We need a small underwater ROV for the firm that supplies schools and contest teams with their kit. They'd take about 300 a year. Pupils will fly it in pools, lakes and harbours, so fresh, chlorinated and salt water, down to 50 m and sealed to IP68. It has to move and turn about every axis, because the contest tasks ask for it, but most of its time is spent going ahead: I want at least 5 kgf of push forward and 3 kgf sideways. They also want a 1080p picture that tilts 25° up and down, dimmable light, and 0.2 kg of payload with the thing still floating level.

It plugs into their standard tether, 5 mm over the jacket, with one twisted pair for data and no power from the surface. Schools already own chargers for 14.8 V lithium packs (16.8 V, 3 A), so stay with that voltage, give us an hour at 130 W average, and let it charge overnight without being opened. Keep it inside 550 x 360 x 230 mm with everything on, and about 5 kg in air. It gets snatched out of the water by one hand, so allow 160 N on whatever they grab, and 100 N when a dead one is hauled home by its tether. Propellers will get broken: a teacher must be able to change one at the poolside without opening anything sealed. Teachers would also like to show the electronics, and spot a leak, before breaking any seal.

We have our own milling, turning, routing, printing and welding, plus a test tank, and the usual suppliers for castings, mouldings, sheet metal, bent tube, rubber, springs, glass, coatings and circuit boards.

## Design

**Moving on every axis**

Ahead, sideways and yaw need three thrusters in the level plane. Heave, roll and pitch need three more that stand upright. Six would do on paper, but an odd set of three can't cancel its own propeller torques, so every climb would also turn the vehicle. I take four and four, half of them left-handed. Upright propellers of one hand lie on a diagonal, and the level ones are right-handed at the bow and left-handed at the stern. The torques then cancel in heave, surge and sway, and nothing has to swivel.

A three-bladed propeller of 64 mm with 48 mm pitch takes 0.14 N m at 4,500 rpm (0.023 × 1000 × 75² × 0.064⁵) and should give about 2.1 kgf. Ahead or sideways, two of the four level thrusters work in reverse. If I allow them 70 %, the four add up to 7.1 kgf along their own axes. Set at 45° that leaves 5.0 kgf ahead, with nothing in hand. At 30° to the long axis it is 6.2 ahead and 3.6 sideways, which suits a vehicle that mostly goes forward. For structure I use 30 N a thruster, since 5,200 rpm would give 2.8 kgf.

Eight sealed motors would mean eight shaft seals at 5 bar. I flood the motors instead: an epoxy-coated outer-rotor motor, direct drive, on two water-lubricated plastic sleeves. At 420 rpm/V it makes 0.023 N m an ampere, so 0.14 N m takes about 6 A plus losses, against a 10 A limit. Thrust of 20.6 N on 58 mm² of sleeve flange is 0.35 MPa, and at 1.7 m/s that is a PV of 0.6 against 0.74 rated dry. At 5,200 rpm it reaches 0.9, so full power relies on the water film; a wear test must bear that out, or the speed be capped. Holes through propeller, rotor, motor base and tail cone let the air out of the upright ones.

That makes 2,400 thrusters a year, so duct, motor base and nose cone are moulded in polycarbonate and the propeller in glass-filled nylon. Rotor hub and shaft are turned. The stator's seat and the sleeves' bore are cut in one set-up after moulding, because the air gap is only 0.3 mm.

Open ducts would leave gaps of 18 mm, which a finger enters. One ring in the gap would still leave 8 mm, about a child's finger, so each end has two, with slots of 5 to 6 mm. Their outer faces stand at least 12 mm from the blades. At the mouth the rings are moulded on the motor base's arms and come out with the motor; at the tail they are moulded on the duct's struts. The sideways push can spare them a sixth, to be tested.

**Five bar and one thin tether**

With no power from the surface, the battery rides along: 4S3P, 14.8 V, 9 Ah, 133 Wh. A box hull would be easy to pack, but a flat lid of 200 × 100 mm would carry 10 kN at 50 m. A cylinder of 100 mm carries 3.9 kN on each end and its wall works in plain compression.

Aluminium would be stiffer and would cool better, but nobody could see in. The tube is clear polycarbonate with a 4.5 mm wall. By the short-tube formula it buckles at about 12 bar. Strength goes with thickness to the power 2.5, so 3 mm would fail near 4.4 bar, before it reached depth. I mould it, because clamp bands, stop beads and roll keys then come with it, and bore only the ends to 92 mm. Two O-rings of 3 mm cord at each end are squeezed to 2.5 mm.

Flanges, dome ring and rear cap are turned aluminium, anodised. The cap has 15 ports: ten leads, tether, switch, depth sensor, vent plug and relief valve. Fittings drop into hexagonal pockets and are drawn up by a nut inside, so no lead is twisted.

A plastic hull is a poor radiator. The two motor controllers therefore sit under an aluminium T-section whose foot is clamped to the stern flange, which the water cools. The same section carries the tray, with boards above and the battery hung below, where its weight helps stability. The control board caps each side at 18 A, behind a 25 A fuse.

The camera tilts close behind the dome's centre. A servo on that axis won't fit: from the fork's inner face at 24.3 mm, its 22.5 mm case would reach 46.8 mm, and the dome is 42.5 mm in radius inside. So it sits 26.5 mm behind and drives the cradle through 17 and 36 teeth; 50° of tilt uses 106° of servo. Camera bracket, cradle and pinion are printed nylon, which suits 300 sets of awkward shapes.

**Frame, float and handle**

Keel, side plates and saddles are routed HDPE sheet, 8 and 10 mm. HDPE is slightly lighter than water, so the frame needs no foam to carry it; aluminium plate would. Tenons locate the plates, and the screws go into flat steel nuts, because threads in HDPE strip.

The float is milled foam of 0.15 g/cm³, high up, with scallops of 40 mm radius that keep it out of the upright jets. I estimate 5.85 kg against 5.91 litres displaced, so about 60 g of lift, with buoyancy 17 mm above the weight. Tipped on end, that rights the vehicle with 1.0 N m. The upright thrusters, two of them in reverse, make 4.0 N m in pitch (3.4 × 20.6 N × 56.5 mm), so the pilot can hold any attitude.

Foam can't take a snatch on the handle. The pull goes down two M6 bolts to an aluminium spine let into the float's underside, then to the yokes and side plates. 160 N puts 80 N on each leg, 73.5 mm from the yoke: 5.9 N m on 21.6 × 4 mm beside the bolt hole, or 102 MPa. A snatch at one end makes that 8.3 N m and 143 MPa. The 5052 sheet yields at about 193.

The yokes carry that pull and the squeeze of the hull's liners too. Solid rubber of 60 Shore, squeezed by a fifth, would press with about 1 MPa. On 665 mm² that is 670 N a yoke and 100 MPa in its shoulders, where HDPE bears 24. So the liners are open-cell EPDM sponge that presses with 0.06 MPa at most, or 40 N a yoke; water fills it, so depth doesn't flatten it. With the handle's pull that still makes 18 MPa, too near HDPE's limit, and the yokes are therefore routed from 10 mm polycarbonate sheet, which bears about 60.

Each thruster sits on a 3 mm plate let into the side plate and held by two M4 bolts from outboard. On an upright one, 30 N at 42 mm levers on the plate's foot, 9 mm from the bolts, and pulls about 70 N on each brass insert. I want that tested in HDPE.

**Leads, assembly and service**

Thruster leads pass under open arches in the side plates, run aft along the keel and lie in notches of the rear saddle. The thrusters hang on their leads from the finished, vacuum-tested hull. The hull is laid in its saddles, the side plates come down over the leads, the thrusters bolt on, and the float goes on last; its four bolts also clamp the hull.

To change a propeller, undo two bolts to free the thruster, four screws to draw the motor out of its duct, and two in the propeller. On an upright one the 3 mm plate hides one of the duct's screws, so it comes off first, with four more. For fuses or battery, take off the float, the vent plug and four lock screws, lift the hull until its beads clear the saddles, then prise the tube off at its notches.

**Against the brief**

The larger battery and the strain line called for below aren't in the model that follows, and both hold up its release.

- Size: met, 476 × 324 × 200 mm with pigtail and handle.
- Mass, about 5 kg: missed, an estimated 5.85 kg. Eight thrusters are 1.1 kg of it, and ballast 0.4. Less would cost thrust or stability, so I ask the buyer whether 5.85 kg, plus what the larger battery adds, will do.
- 50 m, IP68: tube and seals are sized for it, the tube with 12 bar against 5; to be proved at 7.5 bar. The tube's creep and the lift that the foam loses at depth are still to be worked out.
- Every axis: met by layout. 5 kgf ahead and 3 sideways: 6.2 and 3.6 estimated with open ducts, to be tested with the grilles on. Reversed jets also clip the upright ducts; if the push falls short, the propeller must change. With all eight working, each gets 4.5 A, not the rated 7.
- One hour at 130 W: missed in use. A full new pack holds 133 Wh, which leaves nothing for age, cold or a charge that ends early, as the diode makes every charge do. It needs more capacity at the same current, enough for an aged pack that is cold and not quite full; room, weight and the extra lift to float it and the strain line are to be worked out. Full push ahead draws about 31 A and empties it in 17 minutes.
- Standard tether: 5 mm and one pair, as asked; whether the four-pole plug fits theirs is a question for the buyer.
- Charging: met in time, through two poles of the tether plug, 9 Ah at 3 A, so three hours and a tail. A charger that first looks for the pack's voltage finds none behind the diode, so the buyer must say whether the schools' do. The diode that keeps those poles dead in the water also drops some voltage, so the pack ends just short of full.
- Picture and tilt: met, 1080p and 25° each way. The lights are dimmable.
- Payload: eight trim plates come off, 195 g in air and 171 g in water. With the 60 g of lift, 0.2 kg would be covered, but that lift is only 1 % of an estimated weight; lift and level trim to be tested in the tank. Sea water adds about 147 g of lift and takes a third ballast stack.
- 160 N on the handle: to be tested. The spine holds it. On each of the yokes' shoulders the pull puts 40 N and the liners' squeeze 20 N, and 60 N × 21 mm on 6.5 × 10 mm is about 18 MPa, or 23 with the pull at one end, under two fifths of what polycarbonate bears. If a yoke breaks, 5.85 kg lands on someone's feet, so the test is made with the hull clamped in place.
- 100 N on the tether: missed so far. The keel's eye takes it at 0.7 MPa in shear, but the strain line and its grip on the tether are still to be chosen. Both must come with the vehicle, the line short enough to spare the plug, and be tested at 100 N.
- Propeller change: met, by eight to twelve screws and no seal. A whole new thruster does mean opening the hull, because its lead is potted into the cap's fitting.
- Seeing inside with seals intact: met once four bolts free the float; with it on, little shows. A probe on the stern flange reports a leak.
- Salt and chlorine: not shown. Stainless screws in anodised aluminium need insulating paste, and the flooded motors a long soak test.
- Moulds for 300 tubes and domes a year: not costed, nor are the thrusters'; to be quoted before release.

Two cautions for the manual. Motors and lights are cooled by water, so they run only briefly in air. And the grilles stop fingers, but not hair or cord, so the switch still goes off before anyone reaches in.

design.py (build123d, millimetres) builds the pieces and their assembly, and ends with product, the parts list, where each made piece names the folder of its shop programs. Its other words: bodies: what moves as one, the first standing still; joins: how the copies of a body hold; joints: a tree, each at 0 in the pose drawn; couples: gears, screws, belts and cables; cables: drawn only; order: each copy with the way it comes from, and how far; show: about six seconds of the product at work; yearly: how many are made in a year; spec: the ratings, loads, sizes and flows of such a product; drives: what moves each axis; tools: tool points with their payload; balances: it walks, flies, swims or balances. Part 1 of 3:

FILE: design.py
"""Mini educational ROV with eight thrusters. The bow is at -x, port is -y."""
import math

from build123d import *


# ---- Float and handle
FLOAT_TOP, FLOAT_L, FLOAT_W, FLOAT_T = 160, 308, 202, 33
FLOAT_Z = FLOAT_TOP - FLOAT_T
CORNER_R, SCALLOP_R, LOBE_R = 35, 40, 9
BEVEL_W, BEVEL_ANGLE, BEVEL_BLEND = 6, 60, 3
BEVEL_H = BEVEL_W * math.tan(math.radians(BEVEL_ANGLE))
WING_Y, WING_RISE = 66, 16
BOLT_X, BOLT_Y, POCKET_D, POCKET_FLOOR = 123.5, 60.5, 17, 4
BOSS_D, BOSS_H, BOSS_BLEND = 21, 3, 1
HANDLE_D, HANDLE_SPAN, HANDLE_H, HANDLE_BEND, HANDLE_THREAD = 10, 100, 32, 15, 11
CHANNEL_R, CHANNEL_END_R, CHANNEL_STEP, CHANNEL_BLEND = 51.5, 59.5, 118, 10
SLEEVE_HOLE, SLEEVE_D, SPACER_HOLE, SPACER_D, SPACER_SHANK, SPACER_FLANGE, FOAM_PLAY = 9, 8.6, 12.5, 12, 6.9, 1.5, 0.2
STRIP_X, STRIP_SECTION = (-30, 112), [(55, 0), (31, 0), (42.5, -12), (50, -27), (55, -27)]
SPINE_Z, SPINE_W, SPINE_T, SPINE_TAB, SPINE_END = 141, 28, 4, 14, 128
GROOVE_W, GROOVE_END, GROOVE_R, YOKE_SLOT_W, YOKE_SLOT_L, YOKE_SLOT_TOP = 29, 134, 5.5, 11, 86, 150.5

# ---- Frame
AXIS = 85
PLATE_T, KEEL_T, KEEL_L, KEEL_W, KEEL_R = 10, 8, 272, 148, 12
SIDE_Y = BOLT_Y + PLATE_T / 2
SIDE_END, SIDE_FOOT, SIDE_STEP, SIDE_CHIN, EDGE_R = 143, 132, 112, 30, 4
LEAD_ARCH, MID_WINDOW, WINDOW_R = (34, 84, 48), (-24, 24, 60, 110), 9
KEEL_WINDOW, BALLAST_SLOT, ANCHOR_X, ANCHOR_D, TONGUE_W = (-100, 100, 27, 47), 200, 142, 10, 28
TENON_W, TENON_L, TENON_RELIEF, MORTISE_PLAY, MORTISE_DRILL = 16, 7.5, 3.5, 0.2, 4.5
EAR_Z, CROWN_Z, CROWN_W, ARCH_R, SPINE_SLOT = 115, 150, 44, 59, (20, 4.4)
SADDLE_TOP, SEAT_R, LINER_T, LINER_ARC, LINER_GAP = 60, 51.6, 2, 42, 5
STEM_HOLE, STEM_SLOT, LEAD_HOLE, KEY_W, KEY_NOTCH = 20.4, 7, 16, 4.2, (4.5, 55)
SIDE_BOLT_Z, KEEL_BOLT_Y, KEEL_BOLT_X, NUT_IN, EDGE_HOLE, COUNTERSINK = 47, 20, 112, 9, 14.5, 9.2
NUTS, NUT_T, NUT_PRESS = {4: (12, 7), 5: (16, 8)}, 4, 0.1  # length and width of the flat nuts
FLOAT_NUT_Z, FLOAT_HOLE, SHANK_HOLE = 106, 14, 7
BALLAST, TRIM_T, TRIM_PLATES, BALLAST_X, BALLAST_RECESS = (26, 60, 8), 2, 4, (-92, -65), 5
BRACKET_H, BRACKET_X, BRACKET_PITCH, BRACKET_SEAT, BRACKET_WEB = 28, 114, 16, 10, 3.5
MOUNT_PLATE_T, MOUNT_PLAY, MOUNT_BOLT, MOUNT_INSERT = 3, 0.2, (20, -43), (5, 6)
MOUNT_HEAD, MOUNT_FOOT, MOUNT_ARCH = 13, (26, -34, -52), [(14, -36), (7, -24)]

# ---- Thruster: z runs from the duct's mouth to the tail cone, +x is the mounting side
HEAVE_X, HEAVE_Y, HEAVE_Z = 56.5, 107.5, 83
LEVEL_X, LEVEL_Y, LEVEL_ANGLE = 122.5, 129, 30
DUCT_L, STRUT_Z, TAIL_TIP, NOSE_TIP = 44, 29, 67.5, -35
DUCT_OUTSIDE = [(37, 0), (36.95, 3), (36.25, 12, 90), (35.7, 43.4), (35.1, DUCT_L, -0.6)]
DUCT_INSIDE = [(34.8, 0), (33.2, 10, 36), (33, STRUT_Z), (33.9, 43.4), (34.5, DUCT_L, 0.6)]
TAIL_OUTSIDE = [(15.1, STRUT_Z), (14.9, 41), (0.5, 67.2, -33), (0, TAIL_TIP)]
TAIL_INSIDE = [(13.1, STRUT_Z), (12.9, 41), (1, 64.3, -31), (0, 64.5)]
SCREW_Z, SCREW_PAD_R, SCREW_PAD, FOOT_R, FOOT_W, FOOT_TOP = 5.5, 38, (9, 12), 34.9, 7, 11
PAD_R, PAD_Z, PAD_PITCH, PAD_BOSS, INSERT_L = 42, 24, 16, 7.6, 5
HUB_R, HUB_WALL, HUB_TOP, HUB_PART, HUB_JOINT = 15.5, 1.8, -1, -7.5, -15
ARM = [(14.5, -12, HUB_PART, -2), (16.5, -11.6, HUB_PART, -1.8), (28, -2, SCREW_Z, 7.8), (33.6, 1.5, SCREW_Z, 10)]  # radius, leading edge, thickest, trailing edge
RIB_Z, RIB_W, RIB_R, GUSSET_W = (3, 42), (6, 5), (36.95, 36.2), 7
TAIL_GRILLE, TAIL_GRILLE_L, MOUTH_GRILLE = (20.8, 27.3), 10, ((21.3, -2.1), (27.8, 5.3))  # the rings' radii; at the mouth also the height of the arms' parting line
TAIL_VENT, ROTOR_VENT, BASE_VENT, VENTS = (2, 2), (8.5, 4), (10, 3), 4  # radius and size of the holes that let the air out
WELL_R, WELL_D, WELL_Z = 10.8, 5.6, -18
SPRUE_Y, SPRUE_D, GATE_ROOM = 13.3, 2, 0.8  # a gate's scar stands up to 0.5 proud and has this room
NOSE_OUTSIDE = [(HUB_R - 0.1, HUB_JOINT), (HUB_R - 0.2, -17), (0.6, -34.7, 20.5), (0, NOSE_TIP)]
NOSE_INSIDE = [(HUB_R - HUB_WALL, HUB_JOINT), (HUB_R - HUB_WALL - 0.1, -17), (1, -32.6, 18.7), (0, -32.8)]
LEAD_D, LEAD_Z, POST_X, POST_D = 4.5, -18, 9, 5
SHAFT_D, SHAFT_END, SHAFT_PRESS, SHAFT_RUN, SHAFT_GROOVE = 4, -23, 4.08, 3.96, (3.4, 3.2)
STATOR_D, STATOR_BORE, STATOR_Z, STATOR_L, TUBE_TOP = 22, 9, 4, 12, 18
STATOR_SEAT, SLEEVE_SEAT, SLEEVE_L, SLEEVE_FLANGE, END_FLOAT = STATOR_BORE - 0.04, 5.5, 3, (9.5, 0.75), 0.15
RING_D, RING_BORE, RING_Z, ROTOR_SEAT, ROTOR_TOP = 27.5, 25.9, 2, 22, 25
PROP_R, PROP_PITCH, PROP_TOP, BLADE_Z, BLADES, PROP_SCREW_R = 32, 48, 27.5, 19.5, 3, 8
BLADE = [(-35, 27.5, 0.9, 0.8), (-27, 31, 1.7, 1.1), (-15, PROP_R, 2.3, 1.3), (0, PROP_R, 2.5, 1.4),
         (15, PROP_R, 2.2, 1.3), (27, PROP_R, 1.6, 1.05), (35, 31.6, 0.9, 0.8)]  # angle, tip radius, thickness at root and at tip
BLADE_ROOT, PROP_HUB_R, PROP_EDGE = 14.5, 15.35, 0.6
ROOT_BLEND, BLEND_RUN_OUT, CUP_BLEND = 1.2, 10, 0.7  # the round at a blade's root and the angle at which it meets the hub; the round inside the hub
SHUT_OFF = 4  # degrees that the mould's halves lean where they shut on each other
COLLAR_D, COLLAR_L, WASHER_D, WASHER_T = 10, 5, 10, 0.5
COLLAR_Z = HUB_JOINT - SLEEVE_FLANGE[1] - END_FLOAT - COLLAR_L / 2

# ---- Pressure hull: at each end z runs outward from the tube's end face
TUBE_HALF, TUBE_R, TUBE_BORE, TUBE_SEAT, TUBE_WALL, TUBE_BAND, BEAD_R, TUBE_DRAFT = 147, 50, 46, 25, 4.5, 118, 53, 0.5
TUBE_MOUTH = TUBE_BORE - 0.25
TUBE_WAIST = TUBE_MOUTH - TUBE_HALF * math.tan(math.radians(TUBE_DRAFT))
RELIEF_R, RELIEF_L, LEAD_IN, PRY_NOTCH, KEY_L = 46.8, 7, 3, (10, 2), 13
RIM_R, COLLAR_T, SPIGOT_R, SPIGOT_L, FLANGE_BORE, FLANGE_MOUTH = 58.5, 6, 45.9, 24, 37, 40.5
GLAND_ROOT, GLAND_W, GLANDS = 43.5, 4, (-13, -19)  # squeezes 3 mm cord by a sixth
FACE_GROOVE = (44, 46.7, 1.5)  # for 2 mm cord
RIM_PCD, RIM_SCREWS, RIM_HEAD, LOCK_Z, LOCK_SCREWS = 107, 8, 8.5, -4.5, 4
DOME_R, DOME_WALL, DOME_CENTRE, DOME_RIM, DOME_RIM_T, RING_TOP = 46, 3.5, 11.5, 49, 3.5, 13
DOME_FLAT = DOME_RIM - GATE_ROOM
CAP_TOP, CAP_RIM, CAP_PILOT, PORT_RINGS = 14, 10.5, 2, ((32.5, 11, 0.5), (13, 4, 0))  # radius, number and first place of the ports
PORT_HOLE, PORT_SEAL, PORT_POCKET, PORT_NUT = 10.2, (13.7, 1.15), (15.2, 1.5), (13, 3)  # M10 x 1 bulkhead penetrators
PORT_AF, PORT_CORNERS, PORT_HEAD, PORT_SHANK, PORT_PLAIN, PORT_BARREL = 15, 16.6, 6, 13, 6, 12
CUP_D, CUP_L, PORT_BORE, KNOB_D, KNOB_Z = 8, 9, 5.5, 14, (14, 22)
GLAND_L, GLAND_CUP, GLAND_BORE = 22, (8.5, 19), 6
TETHER_D, BOOT_TIP = 5, 39.5
TETHER = [(0, BOOT_TIP + 2), (3.5, 56.5), (13, 78.5), (24, 90.5), (32.5, 100.5)]

# ---- Lights: z runs forward from the saddle
LIGHT_Y, LIGHT_Z, LIGHT_D, LIGHT_L, STEM_D, STEM_L, STEM_PLAIN = 41, 24, 28, 24, 20, 21, 7  # M20 x 1.5 stem
LIGHT_FLOOR, LIGHT_CAVITY, LIGHT_SHOULDER, SEAL_BORE, LIGHT_BORE, BEZEL_THREAD = 4, 19, 12.5, 23.3, 24, 25
WINDOW_D, WINDOW_T, WINDOW_Z, BEZEL_GAP, BEZEL_T, LED_BOARD_D, BOARD_T = 21, 4, 11.5, 0.3, 2.2, 18.6, 1.6

# ---- Electronics tray: y and z are measured from the hull's axis
ROD_Y, ROD_Z, ROD_AF, ROD_STUD = 38, 14, 5.5, 10
DISC_R, DISC_T, DISC_WINDOW, TRAY_FRONT = 43.8, 3, 34, -112
HOLDER_L, HOLDER_W, HOLDER_FOOT, HOLDER_T, HOLDER_GAP, PROBE_HOLE = 61, 83, 35, 4, 66, (112.5, 0, 8)
HOLDER_X = TUBE_HALF - SPIGOT_L
TRAY_REAR = HOLDER_X - HOLDER_T
TRAY_Z, TRAY_T, TRAY_W, TAB_Y, TAB_W, BOARD_Z, PLUG_WINDOW = HOLDER_T, 2, 82, 22, 10, 12, (36, 60.5, -29.5, 29.5)
BOARDS = {"power": (62, 0, 96, 64, 88, 56), "control": (-19, 0, 50, 64, 42, 56),
          "computer": (-88, 12, 40, 40, 33, 33), "modem": (-80, -22, 56, 22, 49, 15)}  # centre, size, hole pattern
BATTERY, BATTERY_X, BATTERY_PAD, PACK_R = (140, 56.5, 38), -41.5, (140, 54, 1), 9.75  # with its wrap
STRAP_X, STRAP_W, STRAP_T = (-88, -19), 10, 1.5
STOP, STOP_SCREWS, STOP_PILOT = (6, 54, 12), 36, (2.3, 9)
STOP_X = BATTERY_X + BATTERY[0] / 2 + 0.4 + STOP[0] / 2
HOLDER_HOLES = [(x, side * y) for x, y in ((66, 36.5), (114, 20)) for side in (-1, 1)]  # beside and behind the controllers
ESC, ESC_X, ESC_Y, ESC_HOLES, ESC_SOCKETS = (44, 33, 7), 84, 17.5, 20, (6, 15, (-10.5, -16.5))  # size, place, hole square; depth, pitch and heights of the sockets
MOTOR_PLUG, PLUG_X, FEED_PLUG, FUSE_X, FUSE_Y, FUSE_H = (12, 10, 4), 42, (55, 20), (37, 45), 16.5, 21.6  # the height is that of a holder with its ATO fuse

# ---- Camera: x runs aft from the tilt axis
PIVOT_X, TILT_POSE, TILT = -152, 20, 25
CAMERA_BOARD, CAMERA_HOLES, CAMERA_X, LENS_D, LENS_X = 38, 34, 3, 14, -19
MODULE, SECTOR_TEETH, PINION_TEETH, BACKLASH, SECTOR_SPAN = 1, 36, 17, 0.2, 9
SERVO_X = MODULE * (SECTOR_TEETH + PINION_TEETH) / 2
CHEEK_Y, CHEEK_T, FORK_T, FORK_GAP, MOUNT_T, PIVOT_HOLE = 20, 4, 4, 0.3, 3, 3.05  # the pivot holes are reamed
COMPASS, COMPASS_X, COMPASS_Z = (14, 14, 3), 12, 33
SERVO, SERVO_OFFSET, SERVO_SCREWS, SERVO_BASE, SERVO_TAB_Y, SPLINE_Y = (12, 22.5, 23), 5.5, 28, -8, 8, (18.7, 22.5)  # 9 g micro servo

PITCH = {2: 0.4, 2.5: 0.45, 3: 0.5, 4: 0.7, 5: 0.8, 6: 1}
UP = (Align.CENTER, Align.CENTER, Align.MIN)
DOWN = (Align.CENTER, Align.CENTER, Align.MAX)
SIDES = (-1, 1)
CORNERS = [(a, b) for a in SIDES for b in SIDES]


def polar(radius, angle):
    return radius * math.cos(math.radians(angle)), radius * math.sin(math.radians(angle))


def outline(points, plane=Plane.XZ):
    """A closed sketch through the points; a third number is the radius of the arc that ends there (+ turns clockwise)."""
    with BuildSketch(plane) as sketch:
        with BuildLine():
            for a, b in zip(points, points[1:] + points[:1]):
                RadiusArc(a[:2], b[:2], b[2]) if len(b) > 2 else Line(a[:2], b[:2])
        make_face()
    return sketch.sketch


def about_axis(points):
    """The half section between a contour and the z axis."""
    return outline([(0, points[0][1])] * (points[0][0] > 0) + points + [(0, points[-1][1])] * (points[-1][0] > 0))


def window(x0, x1, y0, y1, radius):
    with Locations(((x0 + x1) / 2, (y0 + y1) / 2)):
        RectangleRounded(abs(x1 - x0), abs(y1 - y0), radius, mode=Mode.SUBTRACT)


def bore(d, depth):
    """A blind hole that goes down from the current locations."""
    Cylinder(d / 2, depth, align=DOWN, mode=Mode.SUBTRACT)


def tapped(d, depth):
    """A blind thread with two more pitches of tap drill under it."""
    bore(d, depth)
    bore(d - PITCH[d], depth + 2 * PITCH[d])


def radial(radius, z, count, start=0):
    """Places round the z axis that face outward."""
    return [Rot(0, 0, start + 360 * k / count) * Pos(radius, 0, z) * Rot(0, 90, 0) for k in range(count)]


def gear_outline(teeth, first, last):
    """Involute teeth number first to last; tooth 0 lies on +x."""
    pitch_r = MODULE * teeth / 2
    base_r, tip_r, root_r = pitch_r * math.cos(math.radians(20)), pitch_r + MODULE, pitch_r - 1.25 * MODULE
    involute = lambda r: math.degrees(math.sqrt(max(r / base_r, 1) ** 2 - 1) - math.acos(min(base_r / r, 1)))
    half = lambda r: math.degrees((math.pi * MODULE - BACKLASH) / 4 / pitch_r) + involute(pitch_r) - involute(r)
    flank = [root_r + (tip_r - root_r) * k / 4 for k in range(5)]
    with BuildSketch() as sketch:
        with BuildLine():
            for k in range(first, last + 1):
                middle = 360 * k / teeth
                for side in SIDES:
                    Spline([polar(r, middle + side * half(r)) for r in flank])
                RadiusArc(polar(tip_r, middle - half(tip_r)), polar(tip_r, middle + half(tip_r)), -tip_r)
                if k < last or last - first + 1 == teeth:
                    RadiusArc(polar(root_r, middle + half(root_r)), polar(root_r, middle + 360 / teeth - half(root_r)), -root_r)
            if last - first + 1 < teeth:
                Polyline(polar(root_r, 360 * last / teeth + half(root_r)), (0, 0), polar(root_r, 360 * first / teeth - half(root_r)))
        make_face()
    return sketch.sketch


def serration(d, plane):
    """The servo's 20-tooth output spline."""
    return outline([polar(d / 2 - 0.2 * (k % 2), 9 * k) for k in range(40)], plane)


# ======== Float and handle

def float_plan():
    with BuildSketch() as plan:
        RectangleRounded(FLOAT_L, FLOAT_W, CORNER_R)
        with GridLocations(2 * HEAVE_X, 2 * HEAVE_Y, 2, 2):
            Circle(SCALLOP_R, mode=Mode.SUBTRACT)
        fillet([v for v in plan.vertices() if abs(v.Y) > FLOAT_W / 2 - 0.1 and abs(v.X) < HEAVE_X + SCALLOP_R], LOBE_R)
    return plan.sketch


def make_float():
    # Foam of 0.15 g/cm3. With leads and paint the vehicle weighs 5.85 kg and displaces 5.91 l: it floats level by about 60 g, with its buoyancy 17 above its weight.
    # The payload of 0.2 kg takes the place of the eight trim plates; sea water takes a third stack of ballast
    with BuildPart() as foam:
        extrude(float_plan(), FLOAT_T)
        chamfer(foam.edges().group_by(Axis.Z)[-1], BEVEL_W, BEVEL_H, reference=foam.faces().sort_by(Axis.Z)[-1])
        fillet([e for e in foam.edges() if abs(e.center().Z - FLOAT_T) < 0.01 or abs(e.center().Z - FLOAT_T + BEVEL_H) < 0.01], BEVEL_BLEND)
        for side in SIDES:
            extrude(outline([(side * WING_Y, 0), (side * FLOAT_W / 2, 0), (side * FLOAT_W / 2, WING_RISE)], Plane.YZ), FLOAT_L, both=True, mode=Mode.SUBTRACT)
        with Locations((0, 0, FLOAT_T)), GridLocations(HANDLE_SPAN, 0, 2, 1):
            Cylinder(BOSS_D / 2, BOSS_H, align=UP)
        fillet([e for e in foam.edges().filter_by(GeomType.CIRCLE) if abs(e.radius - BOSS_D / 2) < 0.01], BOSS_BLEND)
        with Locations((0, 0, FLOAT_T)):
            with GridLocations(HANDLE_SPAN, 0, 2, 1):
                Hole(SLEEVE_HOLE / 2)
            with GridLocations(2 * BOLT_X, 2 * BOLT_Y, 2, 2):
                CounterBoreHole(SPACER_HOLE / 2, POCKET_D / 2, FLOAT_T - POCKET_FLOOR)
        fillet([e for e in foam.edges().filter_by(GeomType.CIRCLE) if abs(e.radius - POCKET_D / 2) < 0.01 and e.center().Z > FLOAT_T - 0.01], BOSS_BLEND)
        # Room underneath for the hull, the spine and the yokes
        with BuildSketch(Plane.XZ.shift_origin((0, 0, AXIS - FLOAT_Z))):
            Rectangle(FLOAT_L + 2, CHANNEL_R, align=(Align.CENTER, Align.MIN))
            with Locations(*[(side * FLOAT_L / 2, CHANNEL_END_R - CHANNEL_BLEND) for side in SIDES]):
                SlotCenterToCenter(FLOAT_L - 2 * CHANNEL_STEP, 2 * CHANNEL_BLEND)
        revolve(axis=Axis((0, 0, AXIS - FLOAT_Z), (1, 0, 0)), mode=Mode.SUBTRACT)
        with BuildSketch():
            RectangleRounded(2 * GROOVE_END, GROOVE_W, GROOVE_R)
        extrude(amount=SPINE_Z + SPINE_T - FLOAT_Z, mode=Mode.SUBTRACT)
        with BuildSketch():
            with GridLocations(2 * BOLT_X, 0, 2, 1):
                SlotOverall(YOKE_SLOT_L, YOKE_SLOT_W, rotation=90)
        extrude(amount=YOKE_SLOT_TOP - FLOAT_Z, mode=Mode.SUBTRACT)
    return foam.part


def make_float_strip():
    # Bonded under the float beside the tube, toward the stern, which carries the cap and the controllers
    with BuildPart() as strip:
        extrude(outline(STRIP_SECTION, Plane.YZ), (STRIP_X[1] - STRIP_X[0]) / 2, both=True)
    return strip.part


def make_handle():
    with BuildPart() as handle:
        with BuildLine(Plane.XZ):
            FilletPolyline((-HANDLE_SPAN / 2, 0), (-HANDLE_SPAN / 2, HANDLE_H), (HANDLE_SPAN / 2, HANDLE_H), (HANDLE_SPAN / 2, 0), radius=HANDLE_BEND)
        with BuildSketch():
            with Locations((-HANDLE_SPAN / 2, 0)):
                Circle(HANDLE_D / 2)
        sweep()
        with Locations(Rot(180, 0, 0)), GridLocations(HANDLE_SPAN, 0, 2, 1):
            tapped(6, HANDLE_THREAD)
    return handle.part


SLEEVE_LENGTH = FLOAT_TOP + BOSS_H - SPINE_Z - SPINE_T
HANDLE_SLEEVE = [(SLEEVE_D / 2 - 0.2, SLEEVE_LENGTH), (SLEEVE_D / 2, SLEEVE_LENGTH - 0.2), (SLEEVE_D / 2, 0)]
SPACER_FOOT, SPACER_TOP = FLOAT_NUT_Z + NUT_T / 2 - FLOAT_Z, POCKET_FLOOR + FOAM_PLAY + SPACER_FLANGE
FLOAT_SPACER = [(SPACER_SHANK / 2 - 0.3, SPACER_FOOT), (SPACER_SHANK / 2, SPACER_FOOT + 0.5), (SPACER_SHANK / 2, 0), (SPACER_D / 2, 0), (SPACER_D / 2, SPACER_TOP - SPACER_FLANGE),
                (POCKET_D / 2 - 0.5, SPACER_TOP - SPACER_FLANGE), (POCKET_D / 2 - 0.5, SPACER_TOP)]


def make_handle_sleeve():
    with BuildPart() as sleeve:
        revolve(about_axis(HANDLE_SLEEVE), Axis.Z)
        Hole(6.2 / 2)
    return sleeve.part


def make_float_spacer():
    # The bolt is drawn down on metal, with 2 N m: the shank dowels yoke to side plate and stands on the nut, the shoulder holds the yoke, and the flange stays clear of the foam
    with BuildPart() as spacer:
        revolve(about_axis(FLOAT_SPACER), Axis.Z)
        Hole(5.3 / 2)
    return spacer.part


def make_spine():
    # Carries the handle's pull to both yokes; three times the vehicle's weight bends it to half its yield
    with BuildPart() as spine:
        with BuildSketch():
            RectangleRounded(2 * BOLT_X - PLATE_T - 0.4, SPINE_W, 2)
            RectangleRounded(2 * SPINE_END, SPINE_TAB, 2)
            with GridLocations(HANDLE_SPAN, 0, 2, 1):
                Circle(6.4 / 2, mode=Mode.SUBTRACT)
        extrude(amount=SPINE_T)
    return spine.part


# ======== Frame

KEEL_BOLTS = [Pos(a * x, b * y, 0) * Rot(180, 0, 0) for x, y in ((BOLT_X, KEEL_BOLT_Y), (KEEL_BOLT_X, BOLT_Y)) for a, b in CORNERS]
MORTISE = (TENON_W + MORTISE_PLAY, PLATE_T + MORTISE_PLAY)
MORTISES = [place for side in SIDES for place in (Pos(0, side * BOLT_Y), Pos(side * BOLT_X, 0) * Rot(0, 0, 90))]
MORTISE_CORNERS = [place * Pos(a * (MORTISE[0] / 2 - 1), b * (MORTISE[1] / 2 - 1)) for place in MORTISES for a, b in CORNERS]


def make_keel():
    with BuildPart() as keel:
        with BuildSketch() as sketch:
            RectangleRounded(KEEL_L, KEEL_W, KEEL_R)
            # A tongue with the eye for the tether's strain line
            with Locations((ANCHOR_X - TONGUE_W / 2, 0)):
                SlotCenterToCenter(TONGUE_W, TONGUE_W)
            fillet([v for v in sketch.vertices() if abs(v.X - KEEL_L / 2) < 0.01 and abs(v.Y) < TONGUE_W], 5)
            with Locations((ANCHOR_X, 0)):
                Circle(ANCHOR_D / 2, mode=Mode.SUBTRACT)
            for side in SIDES:
                window(*KEEL_WINDOW[:2], side * KEEL_WINDOW[2], side * KEEL_WINDOW[3], WINDOW_R)
            SlotOverall(BALLAST_SLOT, 6.6, mode=Mode.SUBTRACT)
            # Mortises that locate saddles and side plates
            with Locations(*MORTISES):
                Rectangle(*MORTISE, mode=Mode.SUBTRACT)
            with Locations(*MORTISE_CORNERS):
                Circle(MORTISE_DRILL / 2, mode=Mode.SUBTRACT)
        extrude(amount=KEEL_T)
        with BuildSketch():
            SlotOverall(BALLAST_SLOT + 6, 12.6)
        extrude(amount=BALLAST_RECESS, mode=Mode.SUBTRACT)
        with Locations(*KEEL_BOLTS):
            CounterSinkHole(4.5 / 2, COUNTERSINK / 2, counter_sink_angle=90)
    return keel.part


def tenon():
    """A tenon under the middle of a plate, with room for the cutter in its shoulders."""
    with BuildSketch(mode=Mode.PRIVATE) as tab:
        with Locations((0, KEEL_T - TENON_L)):
            Rectangle(TENON_W, TENON_L + 1, align=(Align.CENTER, Align.MIN))
        chamfer(tab.vertices().group_by(Axis.Y)[0], 1)
    add(tab.sketch)
    with Locations((0, KEEL_T)), GridLocations(TENON_W + 2 * TENON_RELIEF, 0, 2, 1):
        Circle(TENON_RELIEF, mode=Mode.SUBTRACT)


def nut_pocket(d):
    """The outline and the depth of the blind pocket that a flat nut is pressed into."""
    length, across = NUTS[d]
    with BuildSketch(mode=Mode.PRIVATE) as pocket:
        SlotCenterToCenter(length, NUT_T - NUT_PRESS)
    return pocket.sketch, (PLATE_T + across) / 2


def mirrored(half):
    return [*half, *[(-x, y) for x, y in reversed(half)]]


def mount_outline(arch=True, grow=0):
    """The mount plate about the middle of the thruster's pad; without its arch, the recess that takes it."""
    reach, knee, foot = MOUNT_FOOT
    half = [(MOUNT_HEAD, MOUNT_HEAD), (MOUNT_HEAD, -MOUNT_HEAD), (reach, knee), (reach, foot), *[(MOUNT_ARCH[0][0], foot), *MOUNT_ARCH] * arch]
    with BuildSketch(mode=Mode.PRIVATE) as sketch:
        Polygon(*reversed(mirrored(half)), align=None)
        fillet(sketch.vertices(), EDGE_R)
        if grow:
            offset(amount=grow)
    return sketch.sketch


PAD_SQUARE = [(a * PAD_PITCH / 2, b * PAD_PITCH / 2) for a, b in CORNERS]
BRACKET_BOLTS = [BRACKET_X + side * BRACKET_PITCH / 2 for side in SIDES]
MOUNT_BOLTS = [(side * MOUNT_BOLT[0], MOUNT_BOLT[1]) for side in SIDES]


def make_mount_plate():
    # Screwed to a duct or a bracket on the bench; its two bolts lie below the duct, so that a thruster comes off from outboard with the hull shut
    with BuildPart() as plate:
        with BuildSketch():
            add(mount_outline())
            with Locations(*PAD_SQUARE):
                Circle(3.4 / 2, mode=Mode.SUBTRACT)
            with Locations(*MOUNT_BOLTS, *[(x - BRACKET_X, 0) for x in BRACKET_BOLTS]):
                Circle(4.5 / 2, mode=Mode.SUBTRACT)
        extrude(amount=MOUNT_PLATE_T)
    return plate.part


MOUNTS = [(side * x, z) for x, z in ((HEAVE_X, HEAVE_Z + PAD_Z), (BRACKET_X, AXIS)) for side in SIDES]
HEAVE_HEADS = [(x + dx, z + dz) for x, z in MOUNTS[:2] for dx, dz in PAD_SQUARE]
LEVEL_HEADS = [(side * x, AXIS) for side in SIDES for x in BRACKET_BOLTS]
INSERT_HOLES = [(x + dx, z + dz) for x, z in MOUNTS for dx, dz in MOUNT_BOLTS]
HEAVE_ROOM, LEVEL_ROOM, TIE_SPAN = 7, 8.5, 18
TIE_HOLES = [(0, LIGHT_Z + side * TIE_SPAN / 2) for side in SIDES]
SIDE_BOLTS = [Pos(side * BOLT_X, SIDE_BOLT_Z, MOUNT_PLATE_T) * Rot(180, 0, 0) for side in SIDES]
SIDE_NUTS = {4: [(side * KEEL_BOLT_X, KEEL_T + NUT_IN) for side in SIDES], 5: [(side * BOLT_X, FLOAT_NUT_Z) for side in SIDES]}
SIDE_EDGE_HOLES = [*[(Pos(side * BOLT_X, EAR_Z, PLATE_T / 2) * Rot(-90, 0, 0), d, depth) for side in SIDES for d, depth in ((5.5, FLOAT_HOLE), (SHANK_HOLE, EAR_Z - FLOAT_NUT_Z - 1))],
                   *[(Pos(side * KEEL_BOLT_X, KEEL_T, PLATE_T / 2) * Rot(90, 0, 0), 4.5, EDGE_HOLE) for side in SIDES]]


def side_outline():
    # The arches are open below, so that the plate comes down over the leads
    near, far, top = LEAD_ARCH
    half = [(near, KEEL_T), (near, top), (far, top), (far, KEEL_T), (SIDE_FOOT, KEEL_T), (SIDE_FOOT, SIDE_CHIN - SIDE_END + SIDE_FOOT), (SIDE_END, SIDE_CHIN),
            (SIDE_END, EAR_Z), (SIDE_STEP, EAR_Z), (SIDE_STEP - 8, FLOAT_Z)]
    with BuildSketch(mode=Mode.PRIVATE) as sketch:
        Polygon(*mirrored(half), align=None)
        corners = sketch.vertices()
        fillet([v for v in corners if abs(v.Y - top) > 0.01], EDGE_R)
        fillet([v for v in sketch.vertices() if abs(v.Y - top) < 0.01], WINDOW_R)
        tenon()
        window(*MID_WINDOW, WINDOW_R)
    return sketch.sketch


def make_side_plate():
    # x and y are the vehicle's x and z; the face at z = PLATE_T looks inboard
    with BuildPart() as plate:
        with BuildSketch():
            add(side_outline())
            for holes, d in ((TIE_HOLES, 4.5), (INSERT_HOLES, MOUNT_INSERT[0]), (HEAVE_HEADS, HEAVE_ROOM), (LEVEL_HEADS, LEVEL_ROOM)):
                with Locations(*holes):
                    Circle(d / 2, mode=Mode.SUBTRACT)
        extrude(amount=PLATE_T)
        for places, (pocket, depth) in ((MOUNTS, (mount_outline(False, MOUNT_PLAY), MOUNT_PLATE_T)), *[(SIDE_NUTS[d], nut_pocket(d)) for d in NUTS]):
            with BuildSketch():
                with Locations(*places):
                    add(pocket)
            extrude(amount=depth, mode=Mode.SUBTRACT)
        with Locations(*SIDE_BOLTS):
            CounterSinkHole(4.5 / 2, COUNTERSINK / 2, counter_sink_angle=90)
        for place, d, depth in SIDE_EDGE_HOLES:
            with Locations(place):
                bore(d, depth)
    return plate.part


SADDLE_HALF = SIDE_Y - PLATE_T
SADDLE_NUTS = [*[Pos(side * (SADDLE_HALF - NUT_IN), SIDE_BOLT_Z) * Rot(0, 0, 90) for side in SIDES], *[Pos(side * KEEL_BOLT_Y, KEEL_T + NUT_IN) for side in SIDES]]
SADDLE_EDGE_HOLES = [*[Pos(side * SADDLE_HALF, SIDE_BOLT_Z, PLATE_T / 2) * Rot(0, side * 90, 0) for side in SIDES],
                     *[Pos(side * KEEL_BOLT_Y, KEEL_T, PLATE_T / 2) * Rot(90, 0, 0) for side in SIDES]]


def saddle_outline(opening, slot):
    """The two openings are slotted to the sides, where the side plates shut them."""
    with BuildSketch(mode=Mode.PRIVATE) as sketch:
        with Locations((0, (KEEL_T + SADDLE_TOP) / 2)):
            Rectangle(2 * SADDLE_HALF, SADDLE_TOP - KEEL_T)
        with Locations((0, AXIS)):
            Circle(SEAT_R, mode=Mode.SUBTRACT)
        fillet(sketch.vertices(), 2)
        tenon()
        with Locations((0, LIGHT_Z)):
            with GridLocations(2 * LIGHT_Y, 0, 2, 1):
                Circle(opening / 2, mode=Mode.SUBTRACT)
            with GridLocations(2 * SADDLE_HALF, 0, 2, 1):
                Rectangle(2 * (SADDLE_HALF - LIGHT_Y), slot, mode=Mode.SUBTRACT)
    return sketch.sketch


def cradle_plate(opening, slot):
    pocket, depth = nut_pocket(4)
    with BuildPart() as saddle:
        with BuildSketch():
            add(saddle_outline(opening, slot))
            with Locations((0, AXIS)):  # takes the tube's key
                SlotOverall(2 * KEY_NOTCH[1], KEY_NOTCH[0], rotation=90, mode=Mode.SUBTRACT)
        extrude(amount=PLATE_T)
        with BuildSketch(Plane.XY.offset(PLATE_T)):
            with Locations(*SADDLE_NUTS):
                add(pocket)
        extrude(amount=-depth, mode=Mode.SUBTRACT)
        with Locations(*SADDLE_EDGE_HOLES):
            bore(4.5, EDGE_HOLE)
    return saddle.part


def make_saddle():
    # Carries the hull's bow and the lights; a light's lead goes in through the slot
    return cradle_plate(STEM_HOLE, STEM_SLOT)


def make_rear_saddle():
    # Five leads are laid into the notch on each side
    return cradle_plate(LEAD_HOLE, LEAD_HOLE)


YOKE_HOLES = [Pos(side * BOLT_Y, FLOAT_Z, PLATE_T / 2) * Rot(-90, 0, 0) for side in SIDES]


def make_yoke():
    # Clamps the hull when the float's bolts are drawn down; routed from polycarbonate sheet, since it carries the handle's pull as well
    shoulder = math.sqrt(ARCH_R ** 2 - (FLOAT_Z - AXIS) ** 2) - 2
    half = [(SIDE_Y + 3, EAR_Z), (SIDE_Y + 3, FLOAT_Z), (shoulder, FLOAT_Z), (CROWN_W / 2, CROWN_Z)]
    with BuildPart() as yoke:
        with BuildSketch() as sketch:
            Polygon(*mirrored(half), align=None)
            with Locations((0, AXIS)):
                Circle(SEAT_R, mode=Mode.SUBTRACT)
            fillet([v for v in sketch.vertices() if v.Y > EAR_Z + 1], EDGE_R)
            fillet([v for v in sketch.vertices() if v.Y < EAR_Z + 1], 2)
            with Locations((0, SPINE_Z + SPINE_T / 2)):
                SlotOverall(*SPINE_SLOT, mode=Mode.SUBTRACT)
        extrude(amount=PLATE_T)
        with Locations(*YOKE_HOLES):
            bore(SHANK_HOLE, FLOAT_Z - EAR_Z)
    return yoke.part


def make_liner():
    # A self-adhesive strip of open-cell sponge on the tube, drawn at its free thickness; the clamp squeezes it by a fifth, at 0.06 MPa or less
    with BuildPart() as liner:
        with BuildSketch(Plane.XZ):
            with Locations((TUBE_R + LINER_T / 2, 0)):
                Rectangle(LINER_T, PLATE_T)
        revolve(axis=Axis.Z, revolution_arc=LINER_ARC)
    return liner.part


def make_cable_tie():
    # Holds the leads to the side plate, clear of the propellers
    with BuildPart() as tie:
        for grow, mode in ((1, Mode.ADD), (0, Mode.SUBTRACT)):
            with BuildSketch(Plane.YZ) as loop:
                with Locations((LIGHT_Z, -grow)):
                    Rectangle(TIE_SPAN - 1 + 2 * grow, SIDE_Y - LIGHT_Y + 7.5 + 2 * grow, align=(Align.CENTER, Align.MIN))
                fillet(loop.vertices().group_by(Axis.Y)[-1], 7 + grow)
            extrude(amount=2.5 / 2, both=True, mode=mode)
    return tie.part


def make_ballast():
    # 100 g; with four trim plates under it, a stack of 200 g that slides along the keel's slot to trim the pitch
    with BuildPart() as weight:
        Box(*BALLAST, align=UP)
        Hole(6 / 2)
    return weight.part


def make_trim_plate():
    # 25 g, or 22 g in water; a payload takes the place of as many plates as it weighs there
    with BuildPart() as plate:
        with BuildSketch():
            RectangleRounded(*BALLAST[:2], 2)
            Circle(6.4 / 2, mode=Mode.SUBTRACT)
        extrude(amount=TRIM_T)
    return plate.part


def thruster_place(level, a, b):
    if not level:
        return Location(Plane((a * HEAVE_X, b * HEAVE_Y, HEAVE_Z), (0, -b, 0), (0, 0, 1)))
    along, across = polar(1, LEVEL_ANGLE)
    return Location(Plane((a * LEVEL_X, b * LEVEL_Y, AXIS), (-a * across, -b * along, 0), (a * along, -b * across, 0)))


def on_pad(z):
    """Where a level thruster's pad lies in plan, z along the thruster."""
    point = (thruster_place(True, 1, 1) * Pos(PAD_R, 0, z)).position
    return point.X, point.Y


BRACKET_PROFILE = [(on_pad(BRACKET_SEAT)[0] - (on_pad(BRACKET_SEAT)[1] - SIDE_Y) * math.tan(math.radians(LEVEL_ANGLE)), SIDE_Y),
                   (on_pad(DUCT_L - 1)[0], SIDE_Y), on_pad(DUCT_L - 1), on_pad(BRACKET_SEAT)]
PAD_HOLES = [Pos(PAD_R, a * PAD_PITCH / 2, PAD_Z + b * PAD_PITCH / 2) * Rot(0, 90, 0) for a, b in CORNERS]
BRACKET_HOLES = [Pos(0, 0, -AXIS) * thruster_place(True, 1, 1) * hole for hole in PAD_HOLES]
BRACKET_THREAD = 8.2


def make_bracket():
    # A wedge that sets a level thruster at its angle
    with BuildPart() as bracket:
        with BuildSketch() as sketch:
            Polygon(*BRACKET_PROFILE, align=None)
            fillet(sketch.vertices(), 1)
        extrude(amount=BRACKET_H / 2, both=True)
        with Locations(*[hole * Pos(0, 0, 40) for hole in BRACKET_HOLES]):
            CounterBoreHole(3.4 / 2, 6.5 / 2, 40 - BRACKET_WEB)
        with Locations(*[Pos(x, SIDE_Y, 0) * Rot(90, 0, 0) for x in BRACKET_BOLTS]):
            tapped(4, BRACKET_THREAD)
    return bracket.part


# ======== Thruster

def make_duct():
    with BuildPart() as duct:
        revolve(about_axis(DUCT_OUTSIDE), Axis.Z)
        for angle in range(0, 360, 90):
            # Screw pads, each except the mounting side's with a fairing that runs out toward the tail
            with BuildSketch(Plane.YZ.rotated((0, 0, angle)).offset(SCREW_PAD_R)):
                with Locations((0, SCREW_PAD[1] / 2)):
                    Rectangle(*SCREW_PAD)
            extrude(amount=-3)
            if angle:
                with Locations((*polar(33.3, angle), SCREW_PAD[1] - 1)):
                    Cone(4.2, 2.4, 30, align=UP)
            # A low rib over each strut
            loft([outline([(HUB_R, -w / 2), (r - 0.1, -w / 2), (r - 0.1, w / 2, -r), (HUB_R, w / 2)], Plane.XY.rotated((0, 0, angle + 45)).offset(z)) for z, w, r in zip(RIB_Z, RIB_W, RIB_R)], ruled=True)
        # Mounting pad: four bosses for M3 inserts, tied by ribs
        with BuildSketch(Plane.YZ.offset(PAD_R)):
            with Locations((0, PAD_Z)):
                Rectangle(PAD_PITCH + 2, PAD_PITCH + 2)
                Rectangle(PAD_PITCH - 2, PAD_PITCH - 2, mode=Mode.SUBTRACT)
                with GridLocations(PAD_PITCH, PAD_PITCH, 2, 2):
                    Circle(PAD_BOSS / 2)
        extrude(amount=-9, taper=-1)
        revolve(about_axis(DUCT_INSIDE), Axis.Z, mode=Mode.SUBTRACT)
        # Four struts carry the hollow tail cone
        for angle in (45, 135):
            extrude(outline([(-1.2, STRUT_Z), (1.2, STRUT_Z), (0.7, DUCT_L - 1), (-0.7, DUCT_L - 1)], Plane.XZ.rotated((0, 0, angle))), 34.5, both=True)
        for angle in range(45, 360, 90):
            # A flat pad where the strut meets the wall
            loft([outline([(r, -w / 2), (34.6, -w / 2), (34.6, w / 2), (r, w / 2)], Plane.XY.rotated((0, 0, angle)).offset(z))
                  for z, w, r in ((STRUT_Z, GUSSET_W, 32.1), (DUCT_L - 1, GUSSET_W - 1, 33.1))], ruled=True)
        for r in TAIL_GRILLE:  # rings on the struts that keep fingers out
            revolve(outline([(r - 0.7, STRUT_Z), (r + 0.7, STRUT_Z), (r + 0.5, STRUT_Z + TAIL_GRILLE_L), (r - 0.5, STRUT_Z + TAIL_GRILLE_L)]), Axis.Z)
        revolve(about_axis(TAIL_OUTSIDE), Axis.Z)
        revolve(about_axis(TAIL_INSIDE), Axis.Z, mode=Mode.SUBTRACT)
        with Locations((TAIL_VENT[0], 0, TAIL_TIP)):  # the cone floods through this vent beside its tip
            bore(TAIL_VENT[1], 8)
        # Recesses that centre and clock the motor base by its feet
        for angle in range(0, 360, 90):
            extrude(outline([(-FOOT_W / 2 - 0.2, 0), (FOOT_W / 2 + 0.2, 0), (FOOT_W / 2 + 0.05, FOOT_TOP), (-FOOT_W / 2 - 0.05, FOOT_TOP)],
                            Plane.YZ.rotated((0, 0, angle)).offset(FOOT_R)), 4, dir=(*polar(-1, angle), 0), mode=Mode.SUBTRACT)
        with Locations(*radial(SCREW_PAD_R, SCREW_Z, 4)):
            CounterSinkHole(2.7 / 2, 5.2 / 2, 4, counter_sink_angle=90)
        with Locations(*PAD_HOLES):
            bore(4, INSERT_L + 1)
    return duct.part


def make_motor_base(machined=True):
    inner, web = HUB_R - HUB_WALL, 1.1
    # The stator's seat and the sleeves' bore are cut in one set-up, which keeps the air gap even
    seat = STATOR_SEAT / 2
    tube = ([(seat, STATOR_Z), (seat, TUBE_TOP), (SLEEVE_SEAT / 2, TUBE_TOP), (SLEEVE_SEAT / 2, HUB_JOINT)] if machined else
            [(seat + 0.4, STATOR_Z), (seat + 0.2, TUBE_TOP), (2.5, TUBE_TOP), (2.1, HUB_PART), (2.25, HUB_JOINT)])
    with BuildPart() as base:
        # Hub ring, web and bearing tube in one piece
        revolve(outline([(HUB_R - 0.1, HUB_JOINT), (HUB_R + 0.03, HUB_PART), (HUB_R - 0.1, HUB_TOP), (inner + 0.1, HUB_TOP),
                         (inner, HUB_PART + web), (5.55, HUB_PART + web), (5.35, STATOR_Z), *tube,
                         (4.9, HUB_JOINT), (5.05, HUB_PART - web), (inner - 0.15, HUB_PART - web), (inner, HUB_JOINT)]), Axis.Z)
        for angle in range(0, 360, 90):
            # A swept arm, its screw boss and its foot
            face = Plane.YZ.rotated((0, 0, angle))
            loft([outline([(side * w, z) for side in SIDES for w, z in ((0.5, low), (1.3, mid - 0.5), (1.3, mid + 0.5), (0.5, high))[::side]], face.offset(r))
                  for r, low, mid, high in ARM], ruled=True)
            with Locations(face * Pos(0, SCREW_Z, ARM[2][0])):
                Cone(2.2, 2.8, ARM[3][0] - ARM[2][0], align=UP)
            extrude(outline([(33.3, 1), (FOOT_R - 0.1, 1), (FOOT_R - 0.1, FOOT_TOP), (33.3, FOOT_TOP), (33.1, SCREW_Z + 0.5), (33.1, SCREW_Z - 0.5)],
                            Plane.XZ.rotated((0, 0, angle))), FOOT_W / 2 - 0.1, both=True)
        with Locations(*radial(FOOT_R, SCREW_Z, 4)):
            bore(2, 5.8)
        # Rings on the arms keep fingers out of the duct's mouth and come out with the motor
        for r, z in MOUTH_GRILLE:
            revolve(outline([(r - 0.7, z), (r - 0.4, z - 3), (r + 0.4, z - 3), (r + 0.7, z), (r + 0.4, z + 3), (r - 0.4, z + 3)]), Axis.Z)
        # Bosses for the nose cone's screws
        with Locations((0, -WELL_R, HUB_JOINT), (0, WELL_R, HUB_JOINT)):
            Cone(3.2, 3.35, HUB_PART - HUB_JOINT, align=UP)
            Cone(1.85 / 2, 1.65 / 2, HUB_PART + web - HUB_JOINT, align=UP, mode=Mode.SUBTRACT)
        # Hole for the stator's lead
        with Locations((POST_X, 0)):
            Hole(POST_D / 2 + 0.2)
        # Water passes from the nose cone to the stator
        with PolarLocations(BASE_VENT[0], VENTS, 45):
            Hole(BASE_VENT[1] / 2)
    return base.part


def lead_notch():
    # Passes the stator's lead and drains the nose cone
    with BuildPart() as notch:
        with BuildSketch(Plane.YZ.offset(POST_X)):
            with Locations((0, LEAD_Z)):
                Circle(LEAD_D / 2 + 0.75)
                Rectangle(LEAD_D + 1.5, 2 * (HUB_JOINT - LEAD_Z), align=(Align.CENTER, Align.MIN))
        extrude(amount=HUB_R - POST_X + 1)
    return notch.part


def make_nose_cone():
    with BuildPart() as room:
        revolve(about_axis(NOSE_INSIDE), Axis.Z)
        with Locations((0, -WELL_R, HUB_JOINT), (0, WELL_R, HUB_JOINT)):
            Cone(WELL_D / 2 + 1.7, WELL_D / 2 + 1.3, HUB_JOINT - NOSE_TIP, align=DOWN, mode=Mode.SUBTRACT)
    with BuildPart() as nose:
        revolve(about_axis(NOSE_OUTSIDE), Axis.Z)
        add(room.part, mode=Mode.SUBTRACT)
        with Locations((0, -WELL_R, WELL_Z), (0, WELL_R, WELL_Z)):
            Cone(WELL_D / 2 + 0.15, WELL_D / 2 - 0.15, WELL_Z - NOSE_TIP, align=DOWN, mode=Mode.SUBTRACT)
            Hole(2.4 / 2)
        add(lead_notch(), mode=Mode.SUBTRACT)
        with Locations((0, SPRUE_Y, HUB_JOINT)):  # clears the scar of the motor base's sprue
            bore(SPRUE_D + 1, GATE_ROOM)
    return nose.part


def blade_height(angle):
    return BLADE_Z + PROP_PITCH * angle / 360

def hub_radius(z, under=False):
    """The hub narrows toward its top; under a blade, where the core forms it, it is drafted the other way."""
    return PROP_HUB_R + (0.05 + 0.45 * z / PROP_TOP if under else -0.35 * z / (PROP_TOP - PROP_EDGE))


def blade_plane(hand, k, angle):
    return Plane.XZ.rotated((0, 0, hand * angle + 360 * k / BLADES))


def under_blade(hand, k):
    """The room between blade number k and the plane of the hub's mouth; its sides lean, so that the mould's halves shut on a taper."""
    lean = math.tan(math.radians(SHUT_OFF))
    first, last = [(angle + side * math.degrees(lean * blade_height(angle) / PROP_HUB_R), -0.5) for (angle, *_), side in zip((BLADE[0], BLADE[-1]), SIDES)]
    ribs = [first, *[(angle, blade_height(angle)) for angle, *_ in BLADE], last]
    with BuildPart() as room:
        loft([outline([(BLADE_ROOT, -1), (PROP_R + 6, -1), (PROP_R + 6 - lean * (z + 1), z), (BLADE_ROOT, z)], blade_plane(hand, k, angle)) for angle, z in ribs], ruled=True)
    return room.part


def blade_section(angle, tip_r, root, tip):
    """A radial section of a blade; both faces run into the hub in a round."""
    z, (back, rise) = blade_height(angle), polar(ROOT_BLEND, BLEND_RUN_OUT)
    faces = []
    for side in SIDES:
        foot = hub_radius(z + side * root, side < 0) - 0.03
        face = z + side * (root + (tip - root) * (foot + back - BLADE_ROOT) / (tip_r - BLADE_ROOT)) / 2
        faces.append([(BLADE_ROOT, face + side * (ROOT_BLEND - rise)), (foot, face + side * (ROOT_BLEND - rise)), (foot + back, face), (tip_r, z + side * tip / 2)])
    (a, b, c, d), (h, g, f, e) = faces
    return [a, b, (*c, ROOT_BLEND), d, e, f, (*g, ROOT_BLEND), h]


def make_propeller(hand=1):
    with BuildPart() as pads:
        # Under each blade the hub is drafted the other way
        Cone(hub_radius(0, True), hub_radius(PROP_TOP, True), PROP_TOP, align=UP)
        add(Compound([under_blade(hand, k) for k in range(BLADES)]), mode=Mode.INTERSECT)
    with BuildPart() as propeller:
        brim, seat = hub_radius(PROP_TOP - PROP_EDGE), RING_D / 2 + 0.08
        revolve(outline([(PROP_HUB_R, 0), (brim, PROP_TOP - PROP_EDGE), (brim - PROP_EDGE, PROP_TOP, -PROP_EDGE), (0, PROP_TOP), (0, ROTOR_TOP),
                         (seat - CUP_BLEND, ROTOR_TOP), (seat, ROTOR_TOP - CUP_BLEND, CUP_BLEND), (RING_D / 2 + 0.5, 0)]), Axis.Z)
        add(pads.part)
        for k in range(BLADES):
            loft([outline(blade_section(*rib), blade_plane(hand, k, rib[0])) for rib in BLADE])
        with PolarLocations(PROP_SCREW_R, 2):
            Hole(2.2 / 2)
        with PolarLocations(ROTOR_VENT[0], VENTS, 45):
            Hole(ROTOR_VENT[1] / 2 + 0.1)
    return propeller.part


def make_right_propeller():
    return make_propeller(1)


def make_left_propeller():
    return make_propeller(-1)


ROTOR_FOOT = TUBE_TOP + SLEEVE_FLANGE[1] + WASHER_T
ROTOR_HUB = [(WASHER_D / 2, ROTOR_FOOT), (WASHER_D / 2, ROTOR_FOOT + 0.5), (RING_BORE / 2 - 0.33, ROTOR_FOOT + 0.5), (RING_BORE / 2 - 0.03, ROTOR_FOOT + 0.8),
             (RING_BORE / 2 - 0.03, ROTOR_SEAT), (RING_D / 2, ROTOR_SEAT), (RING_D / 2, ROTOR_TOP - CUP_BLEND), (RING_D / 2 - CUP_BLEND, ROTOR_TOP)]  # its chamfer clears the round in the propeller


def make_rotor_hub():
    with BuildPart() as hub:
        revolve(about_axis(ROTOR_HUB), Axis.Z)
        with Locations(Pos(0, 0, ROTOR_FOOT) * Rot(180, 0, 0)):
            CounterSinkHole(SHAFT_D / 2, SHAFT_D / 2 + 0.3, counter_sink_angle=90)
        with PolarLocations(PROP_SCREW_R, 2):
            Hole(2 / 2)
        # Air leaves an upright rotor through these holes and the propeller's, so that stator and bearings lie in water
        with PolarLocations(ROTOR_VENT[0], VENTS, 45):
            Hole(ROTOR_VENT[1] / 2)
    return hub.part


def shaft_contour(run=SHAFT_RUN, press=SHAFT_PRESS):
    # The collar's set screw bears in the groove; the end in the hub is knurled
    groove, width = SHAFT_GROOVE
    return [(run / 2 - 0.3, SHAFT_END), (run / 2, SHAFT_END + 0.3), (run / 2, COLLAR_Z - width / 2), (groove / 2, COLLAR_Z - width / 2), (groove / 2, COLLAR_Z + width / 2),
            (run / 2, COLLAR_Z + width / 2), (run / 2, ROTOR_FOOT), (press / 2, ROTOR_FOOT), (press / 2, ROTOR_TOP - 0.3), (press / 2 - 0.3, ROTOR_TOP)]


def make_shaft():
    with BuildPart() as shaft:
        revolve(about_axis(shaft_contour()), Axis.Z)
    return shaft.part


def make_stator():
    # Nine wound teeth, epoxy dipped; the three phases end in a potted post
    # The post passes the motor base bare; the lead is soldered to its end and potted there before the rotor goes in
    with BuildPart() as stator:
        with BuildSketch(Plane.XY.offset(STATOR_Z)):
            Circle(STATOR_D / 2)
            with PolarLocations(STATOR_D / 2 - 2, 9, 20):
                Rectangle(4.4, 1.2, mode=Mode.SUBTRACT)
            Circle(STATOR_BORE / 2 + 0.01, mode=Mode.SUBTRACT)
        extrude(amount=STATOR_L)
        with BuildSketch(Plane.XY.offset(STATOR_Z - 2.2)):
            with PolarLocations(8.3, 9):
                RectangleRounded(3.6, 4.2, 1)
        extrude(amount=STATOR_L + 4.4)
        with Locations((POST_X, 0, STATOR_Z - 2.2)):
            Cylinder(POST_D / 2, STATOR_Z - 2.2 - LEAD_Z + 2.5, align=DOWN)
    return stator.part


def make_magnet_ring():
    # Twelve coated magnets in an iron ring, 0.3 from the teeth
    with BuildPart() as ring:
        with BuildSketch(Plane.XY.offset(RING_Z)):
            Circle(RING_D / 2)
            Circle(RING_BORE / 2, mode=Mode.SUBTRACT)
        extrude(amount=ROTOR_SEAT - RING_Z)
        with Locations((0, 0, STATOR_Z - 0.5)), PolarLocations(STATOR_D / 2 + 0.3, 12):
            Box(1.7, 4.8, STATOR_L + 1, align=(Align.MIN, Align.CENTER, Align.MIN))
    return ring.part


def make_sleeve_bearing():
    # Its flange runs on stainless steel, the hub's thrust washer or the collar; the rated thrust gives 0.35 MPa at 1.7 m/s
    with BuildPart() as sleeve:
        Cylinder(SLEEVE_FLANGE[0] / 2, SLEEVE_FLANGE[1], align=UP)
        Cylinder(SLEEVE_SEAT / 2 + 0.02, SLEEVE_L - SLEEVE_FLANGE[1], align=DOWN)
        Hole(SHAFT_D / 2 + 0.015)
    return sleeve.part


def make_collar():
    with BuildPart() as collar:
        Cylinder(COLLAR_D / 2, COLLAR_L)
        Hole(SHAFT_D / 2)
        with Locations(*radial(COLLAR_D / 2, 0, 1, 180)):
            bore(3, COLLAR_D / 2)
    return collar.part


# ======== Pressure hull

def tube_outside():
    """From one end to the other: a clamp band, the bead that stops against saddle and yoke, and the drafted waist."""
    neck = TUBE_WAIST + TUBE_WALL + (TUBE_BAND - 8) * math.tan(math.radians(TUBE_DRAFT))
    half = [(TUBE_R, TUBE_HALF), (TUBE_R, TUBE_BAND), (BEAD_R, TUBE_BAND - 0.2), (BEAD_R, TUBE_BAND - 2.2), (neck, TUBE_BAND - 3)]
    return half + [(TUBE_WAIST + TUBE_WALL, 0)] + [(r, -z) for r, z in reversed(half)]


# Seal bore 92 H8 with a 15 degree lead-in. The lock screws' holes lie in the relief before it, which the rings pass without touching
SEAL_SEAT = [(RELIEF_R + 0.4, 0), (RELIEF_R, -0.4), (RELIEF_R, -RELIEF_L), (TUBE_BORE, -RELIEF_L - LEAD_IN), (TUBE_BORE, -TUBE_SEAT)]


def make_tube(bored=True):
    # Works at 5 bar outside, is proved at 7.5 and would buckle at about 12
    with BuildPart() as tube:
        revolve(about_axis(tube_outside()), Axis.Z)
        for end in SIDES:
            # A key under each clamp band sets the hull's roll in the saddle
            with Locations((0, -TUBE_BORE, end * (TUBE_BAND + KEY_L / 2 - 0.2))):
                Box(KEY_W, BEAD_R - TUBE_BORE - 0.1, KEY_L, align=(Align.CENTER, Align.MAX, Align.CENTER))
            # A notch on each side, to prise the flange out
            with Locations((0, 0, end * TUBE_HALF)):
                Box(2 * BEAD_R, PRY_NOTCH[0], 2 * PRY_NOTCH[1], mode=Mode.SUBTRACT)
        revolve(about_axis([(TUBE_MOUTH, TUBE_HALF), (TUBE_WAIST, 0), (TUBE_MOUTH, -TUBE_HALF)]), Axis.Z, mode=Mode.SUBTRACT)
        for end in SIDES * bored:
            revolve(about_axis([(r, end * (TUBE_HALF + z)) for r, z in SEAL_SEAT]), Axis.Z, mode=Mode.SUBTRACT)
            with Locations(*radial(TUBE_R, end * (TUBE_HALF + LOCK_Z), LOCK_SCREWS, 45)):
                bore(3.4, 6)
    return tube.part


LOCK_R = RELIEF_R - 0.1
FLANGE = [(SPIGOT_R - 0.6, -SPIGOT_L), (SPIGOT_R, 1.5 - SPIGOT_L), (SPIGOT_R, -RELIEF_L - 1), (LOCK_R, 0.3 - RELIEF_L), (LOCK_R, 0), (RIM_R, 0), (RIM_R, COLLAR_T)]
FLANGE_INSIDE = [(FLANGE_MOUTH + 0.5, COLLAR_T), (FLANGE_MOUTH, COLLAR_T - 0.5), (FLANGE_MOUTH, -1), (FLANGE_BORE, -3), (FLANGE_BORE, 0.5 - SPIGOT_L), (FLANGE_BORE + 0.5, -SPIGOT_L)]
RIM_HOLES = [polar(RIM_PCD / 2, (k + 0.5) * 360 / RIM_SCREWS) for k in range(RIM_SCREWS)]
ROD_HOLES = [(a * ROD_Y, b * ROD_Z) for a, b in CORNERS]
ROD_THREAD, LOCK_THREAD = 7.5, 5.5


def make_flange():
    with BuildPart() as flange:
        revolve(about_axis(FLANGE), Axis.Z)
        revolve(about_axis(FLANGE_INSIDE), Axis.Z, mode=Mode.SUBTRACT)
        # Two radial O-ring glands and one in the face
        with BuildSketch(Plane.XZ):
            with Locations(*[(GLAND_ROOT + 2, z) for z in GLANDS]):
                Rectangle(4, GLAND_W)
            with Locations((sum(FACE_GROOVE[:2]) / 2, COLLAR_T)):
                Rectangle(FACE_GROOVE[1] - FACE_GROOVE[0], 2 * FACE_GROOVE[2])
        revolve(axis=Axis.Z, mode=Mode.SUBTRACT)
        with Locations(*RIM_HOLES):
            Hole(3 / 2)
        with Locations(*[Pos(x, y, -SPIGOT_L) * Rot(180, 0, 0) for x, y in ROD_HOLES]):
            tapped(3, ROD_THREAD)
        with Locations(*radial(LOCK_R, LOCK_Z, LOCK_SCREWS, 45)):
            tapped(3, LOCK_THREAD)
    return flange.part


def dome_contour(radius, lean):
    return [(radius + lean, COLLAR_T), (radius, DOME_CENTRE), (0, DOME_CENTRE + radius, -radius)]


def make_dome():
    with BuildPart() as dome:
        revolve(about_axis(dome_contour(DOME_R, 0.08)), Axis.Z)
        revolve(about_axis([(DOME_RIM, COLLAR_T), (DOME_RIM - 0.06, COLLAR_T + DOME_RIM_T)]), Axis.Z)
        revolve(about_axis(dome_contour(DOME_R - DOME_WALL, 0.08)), Axis.Z, mode=Mode.SUBTRACT)
        # A drafted flat on the rim, outside the face seal, keeps the gate's scar clear of the ring
        extrude(outline([(DOME_FLAT, COLLAR_T), (RIM_R, COLLAR_T), (RIM_R, COLLAR_T + DOME_RIM_T), (DOME_FLAT - 0.06, COLLAR_T + DOME_RIM_T)]), DOME_R, both=True, mode=Mode.SUBTRACT)
    return dome.part


RING_OUTSIDE = [(RIM_R - 6.5, RING_TOP), (RIM_R, RING_TOP - 4), (RIM_R, COLLAR_T)]
RING_INSIDE = [(DOME_RIM + 0.5, COLLAR_T), (DOME_RIM + 0.15, COLLAR_T + 0.35), (DOME_RIM + 0.15, COLLAR_T + DOME_RIM_T), (DOME_R + 0.3, COLLAR_T + DOME_RIM_T), (DOME_R + 0.3, RING_TOP)]


def make_dome_ring():
    with BuildPart() as ring:
        revolve(about_axis(RING_OUTSIDE), Axis.Z)
        revolve(about_axis(RING_INSIDE), Axis.Z, mode=Mode.SUBTRACT)
        with Locations(*[(x, y, RING_TOP) for x, y in RIM_HOLES]):
            CounterBoreHole(3.4 / 2, 6 / 2, RING_TOP - RIM_HEAD)
    return ring.part
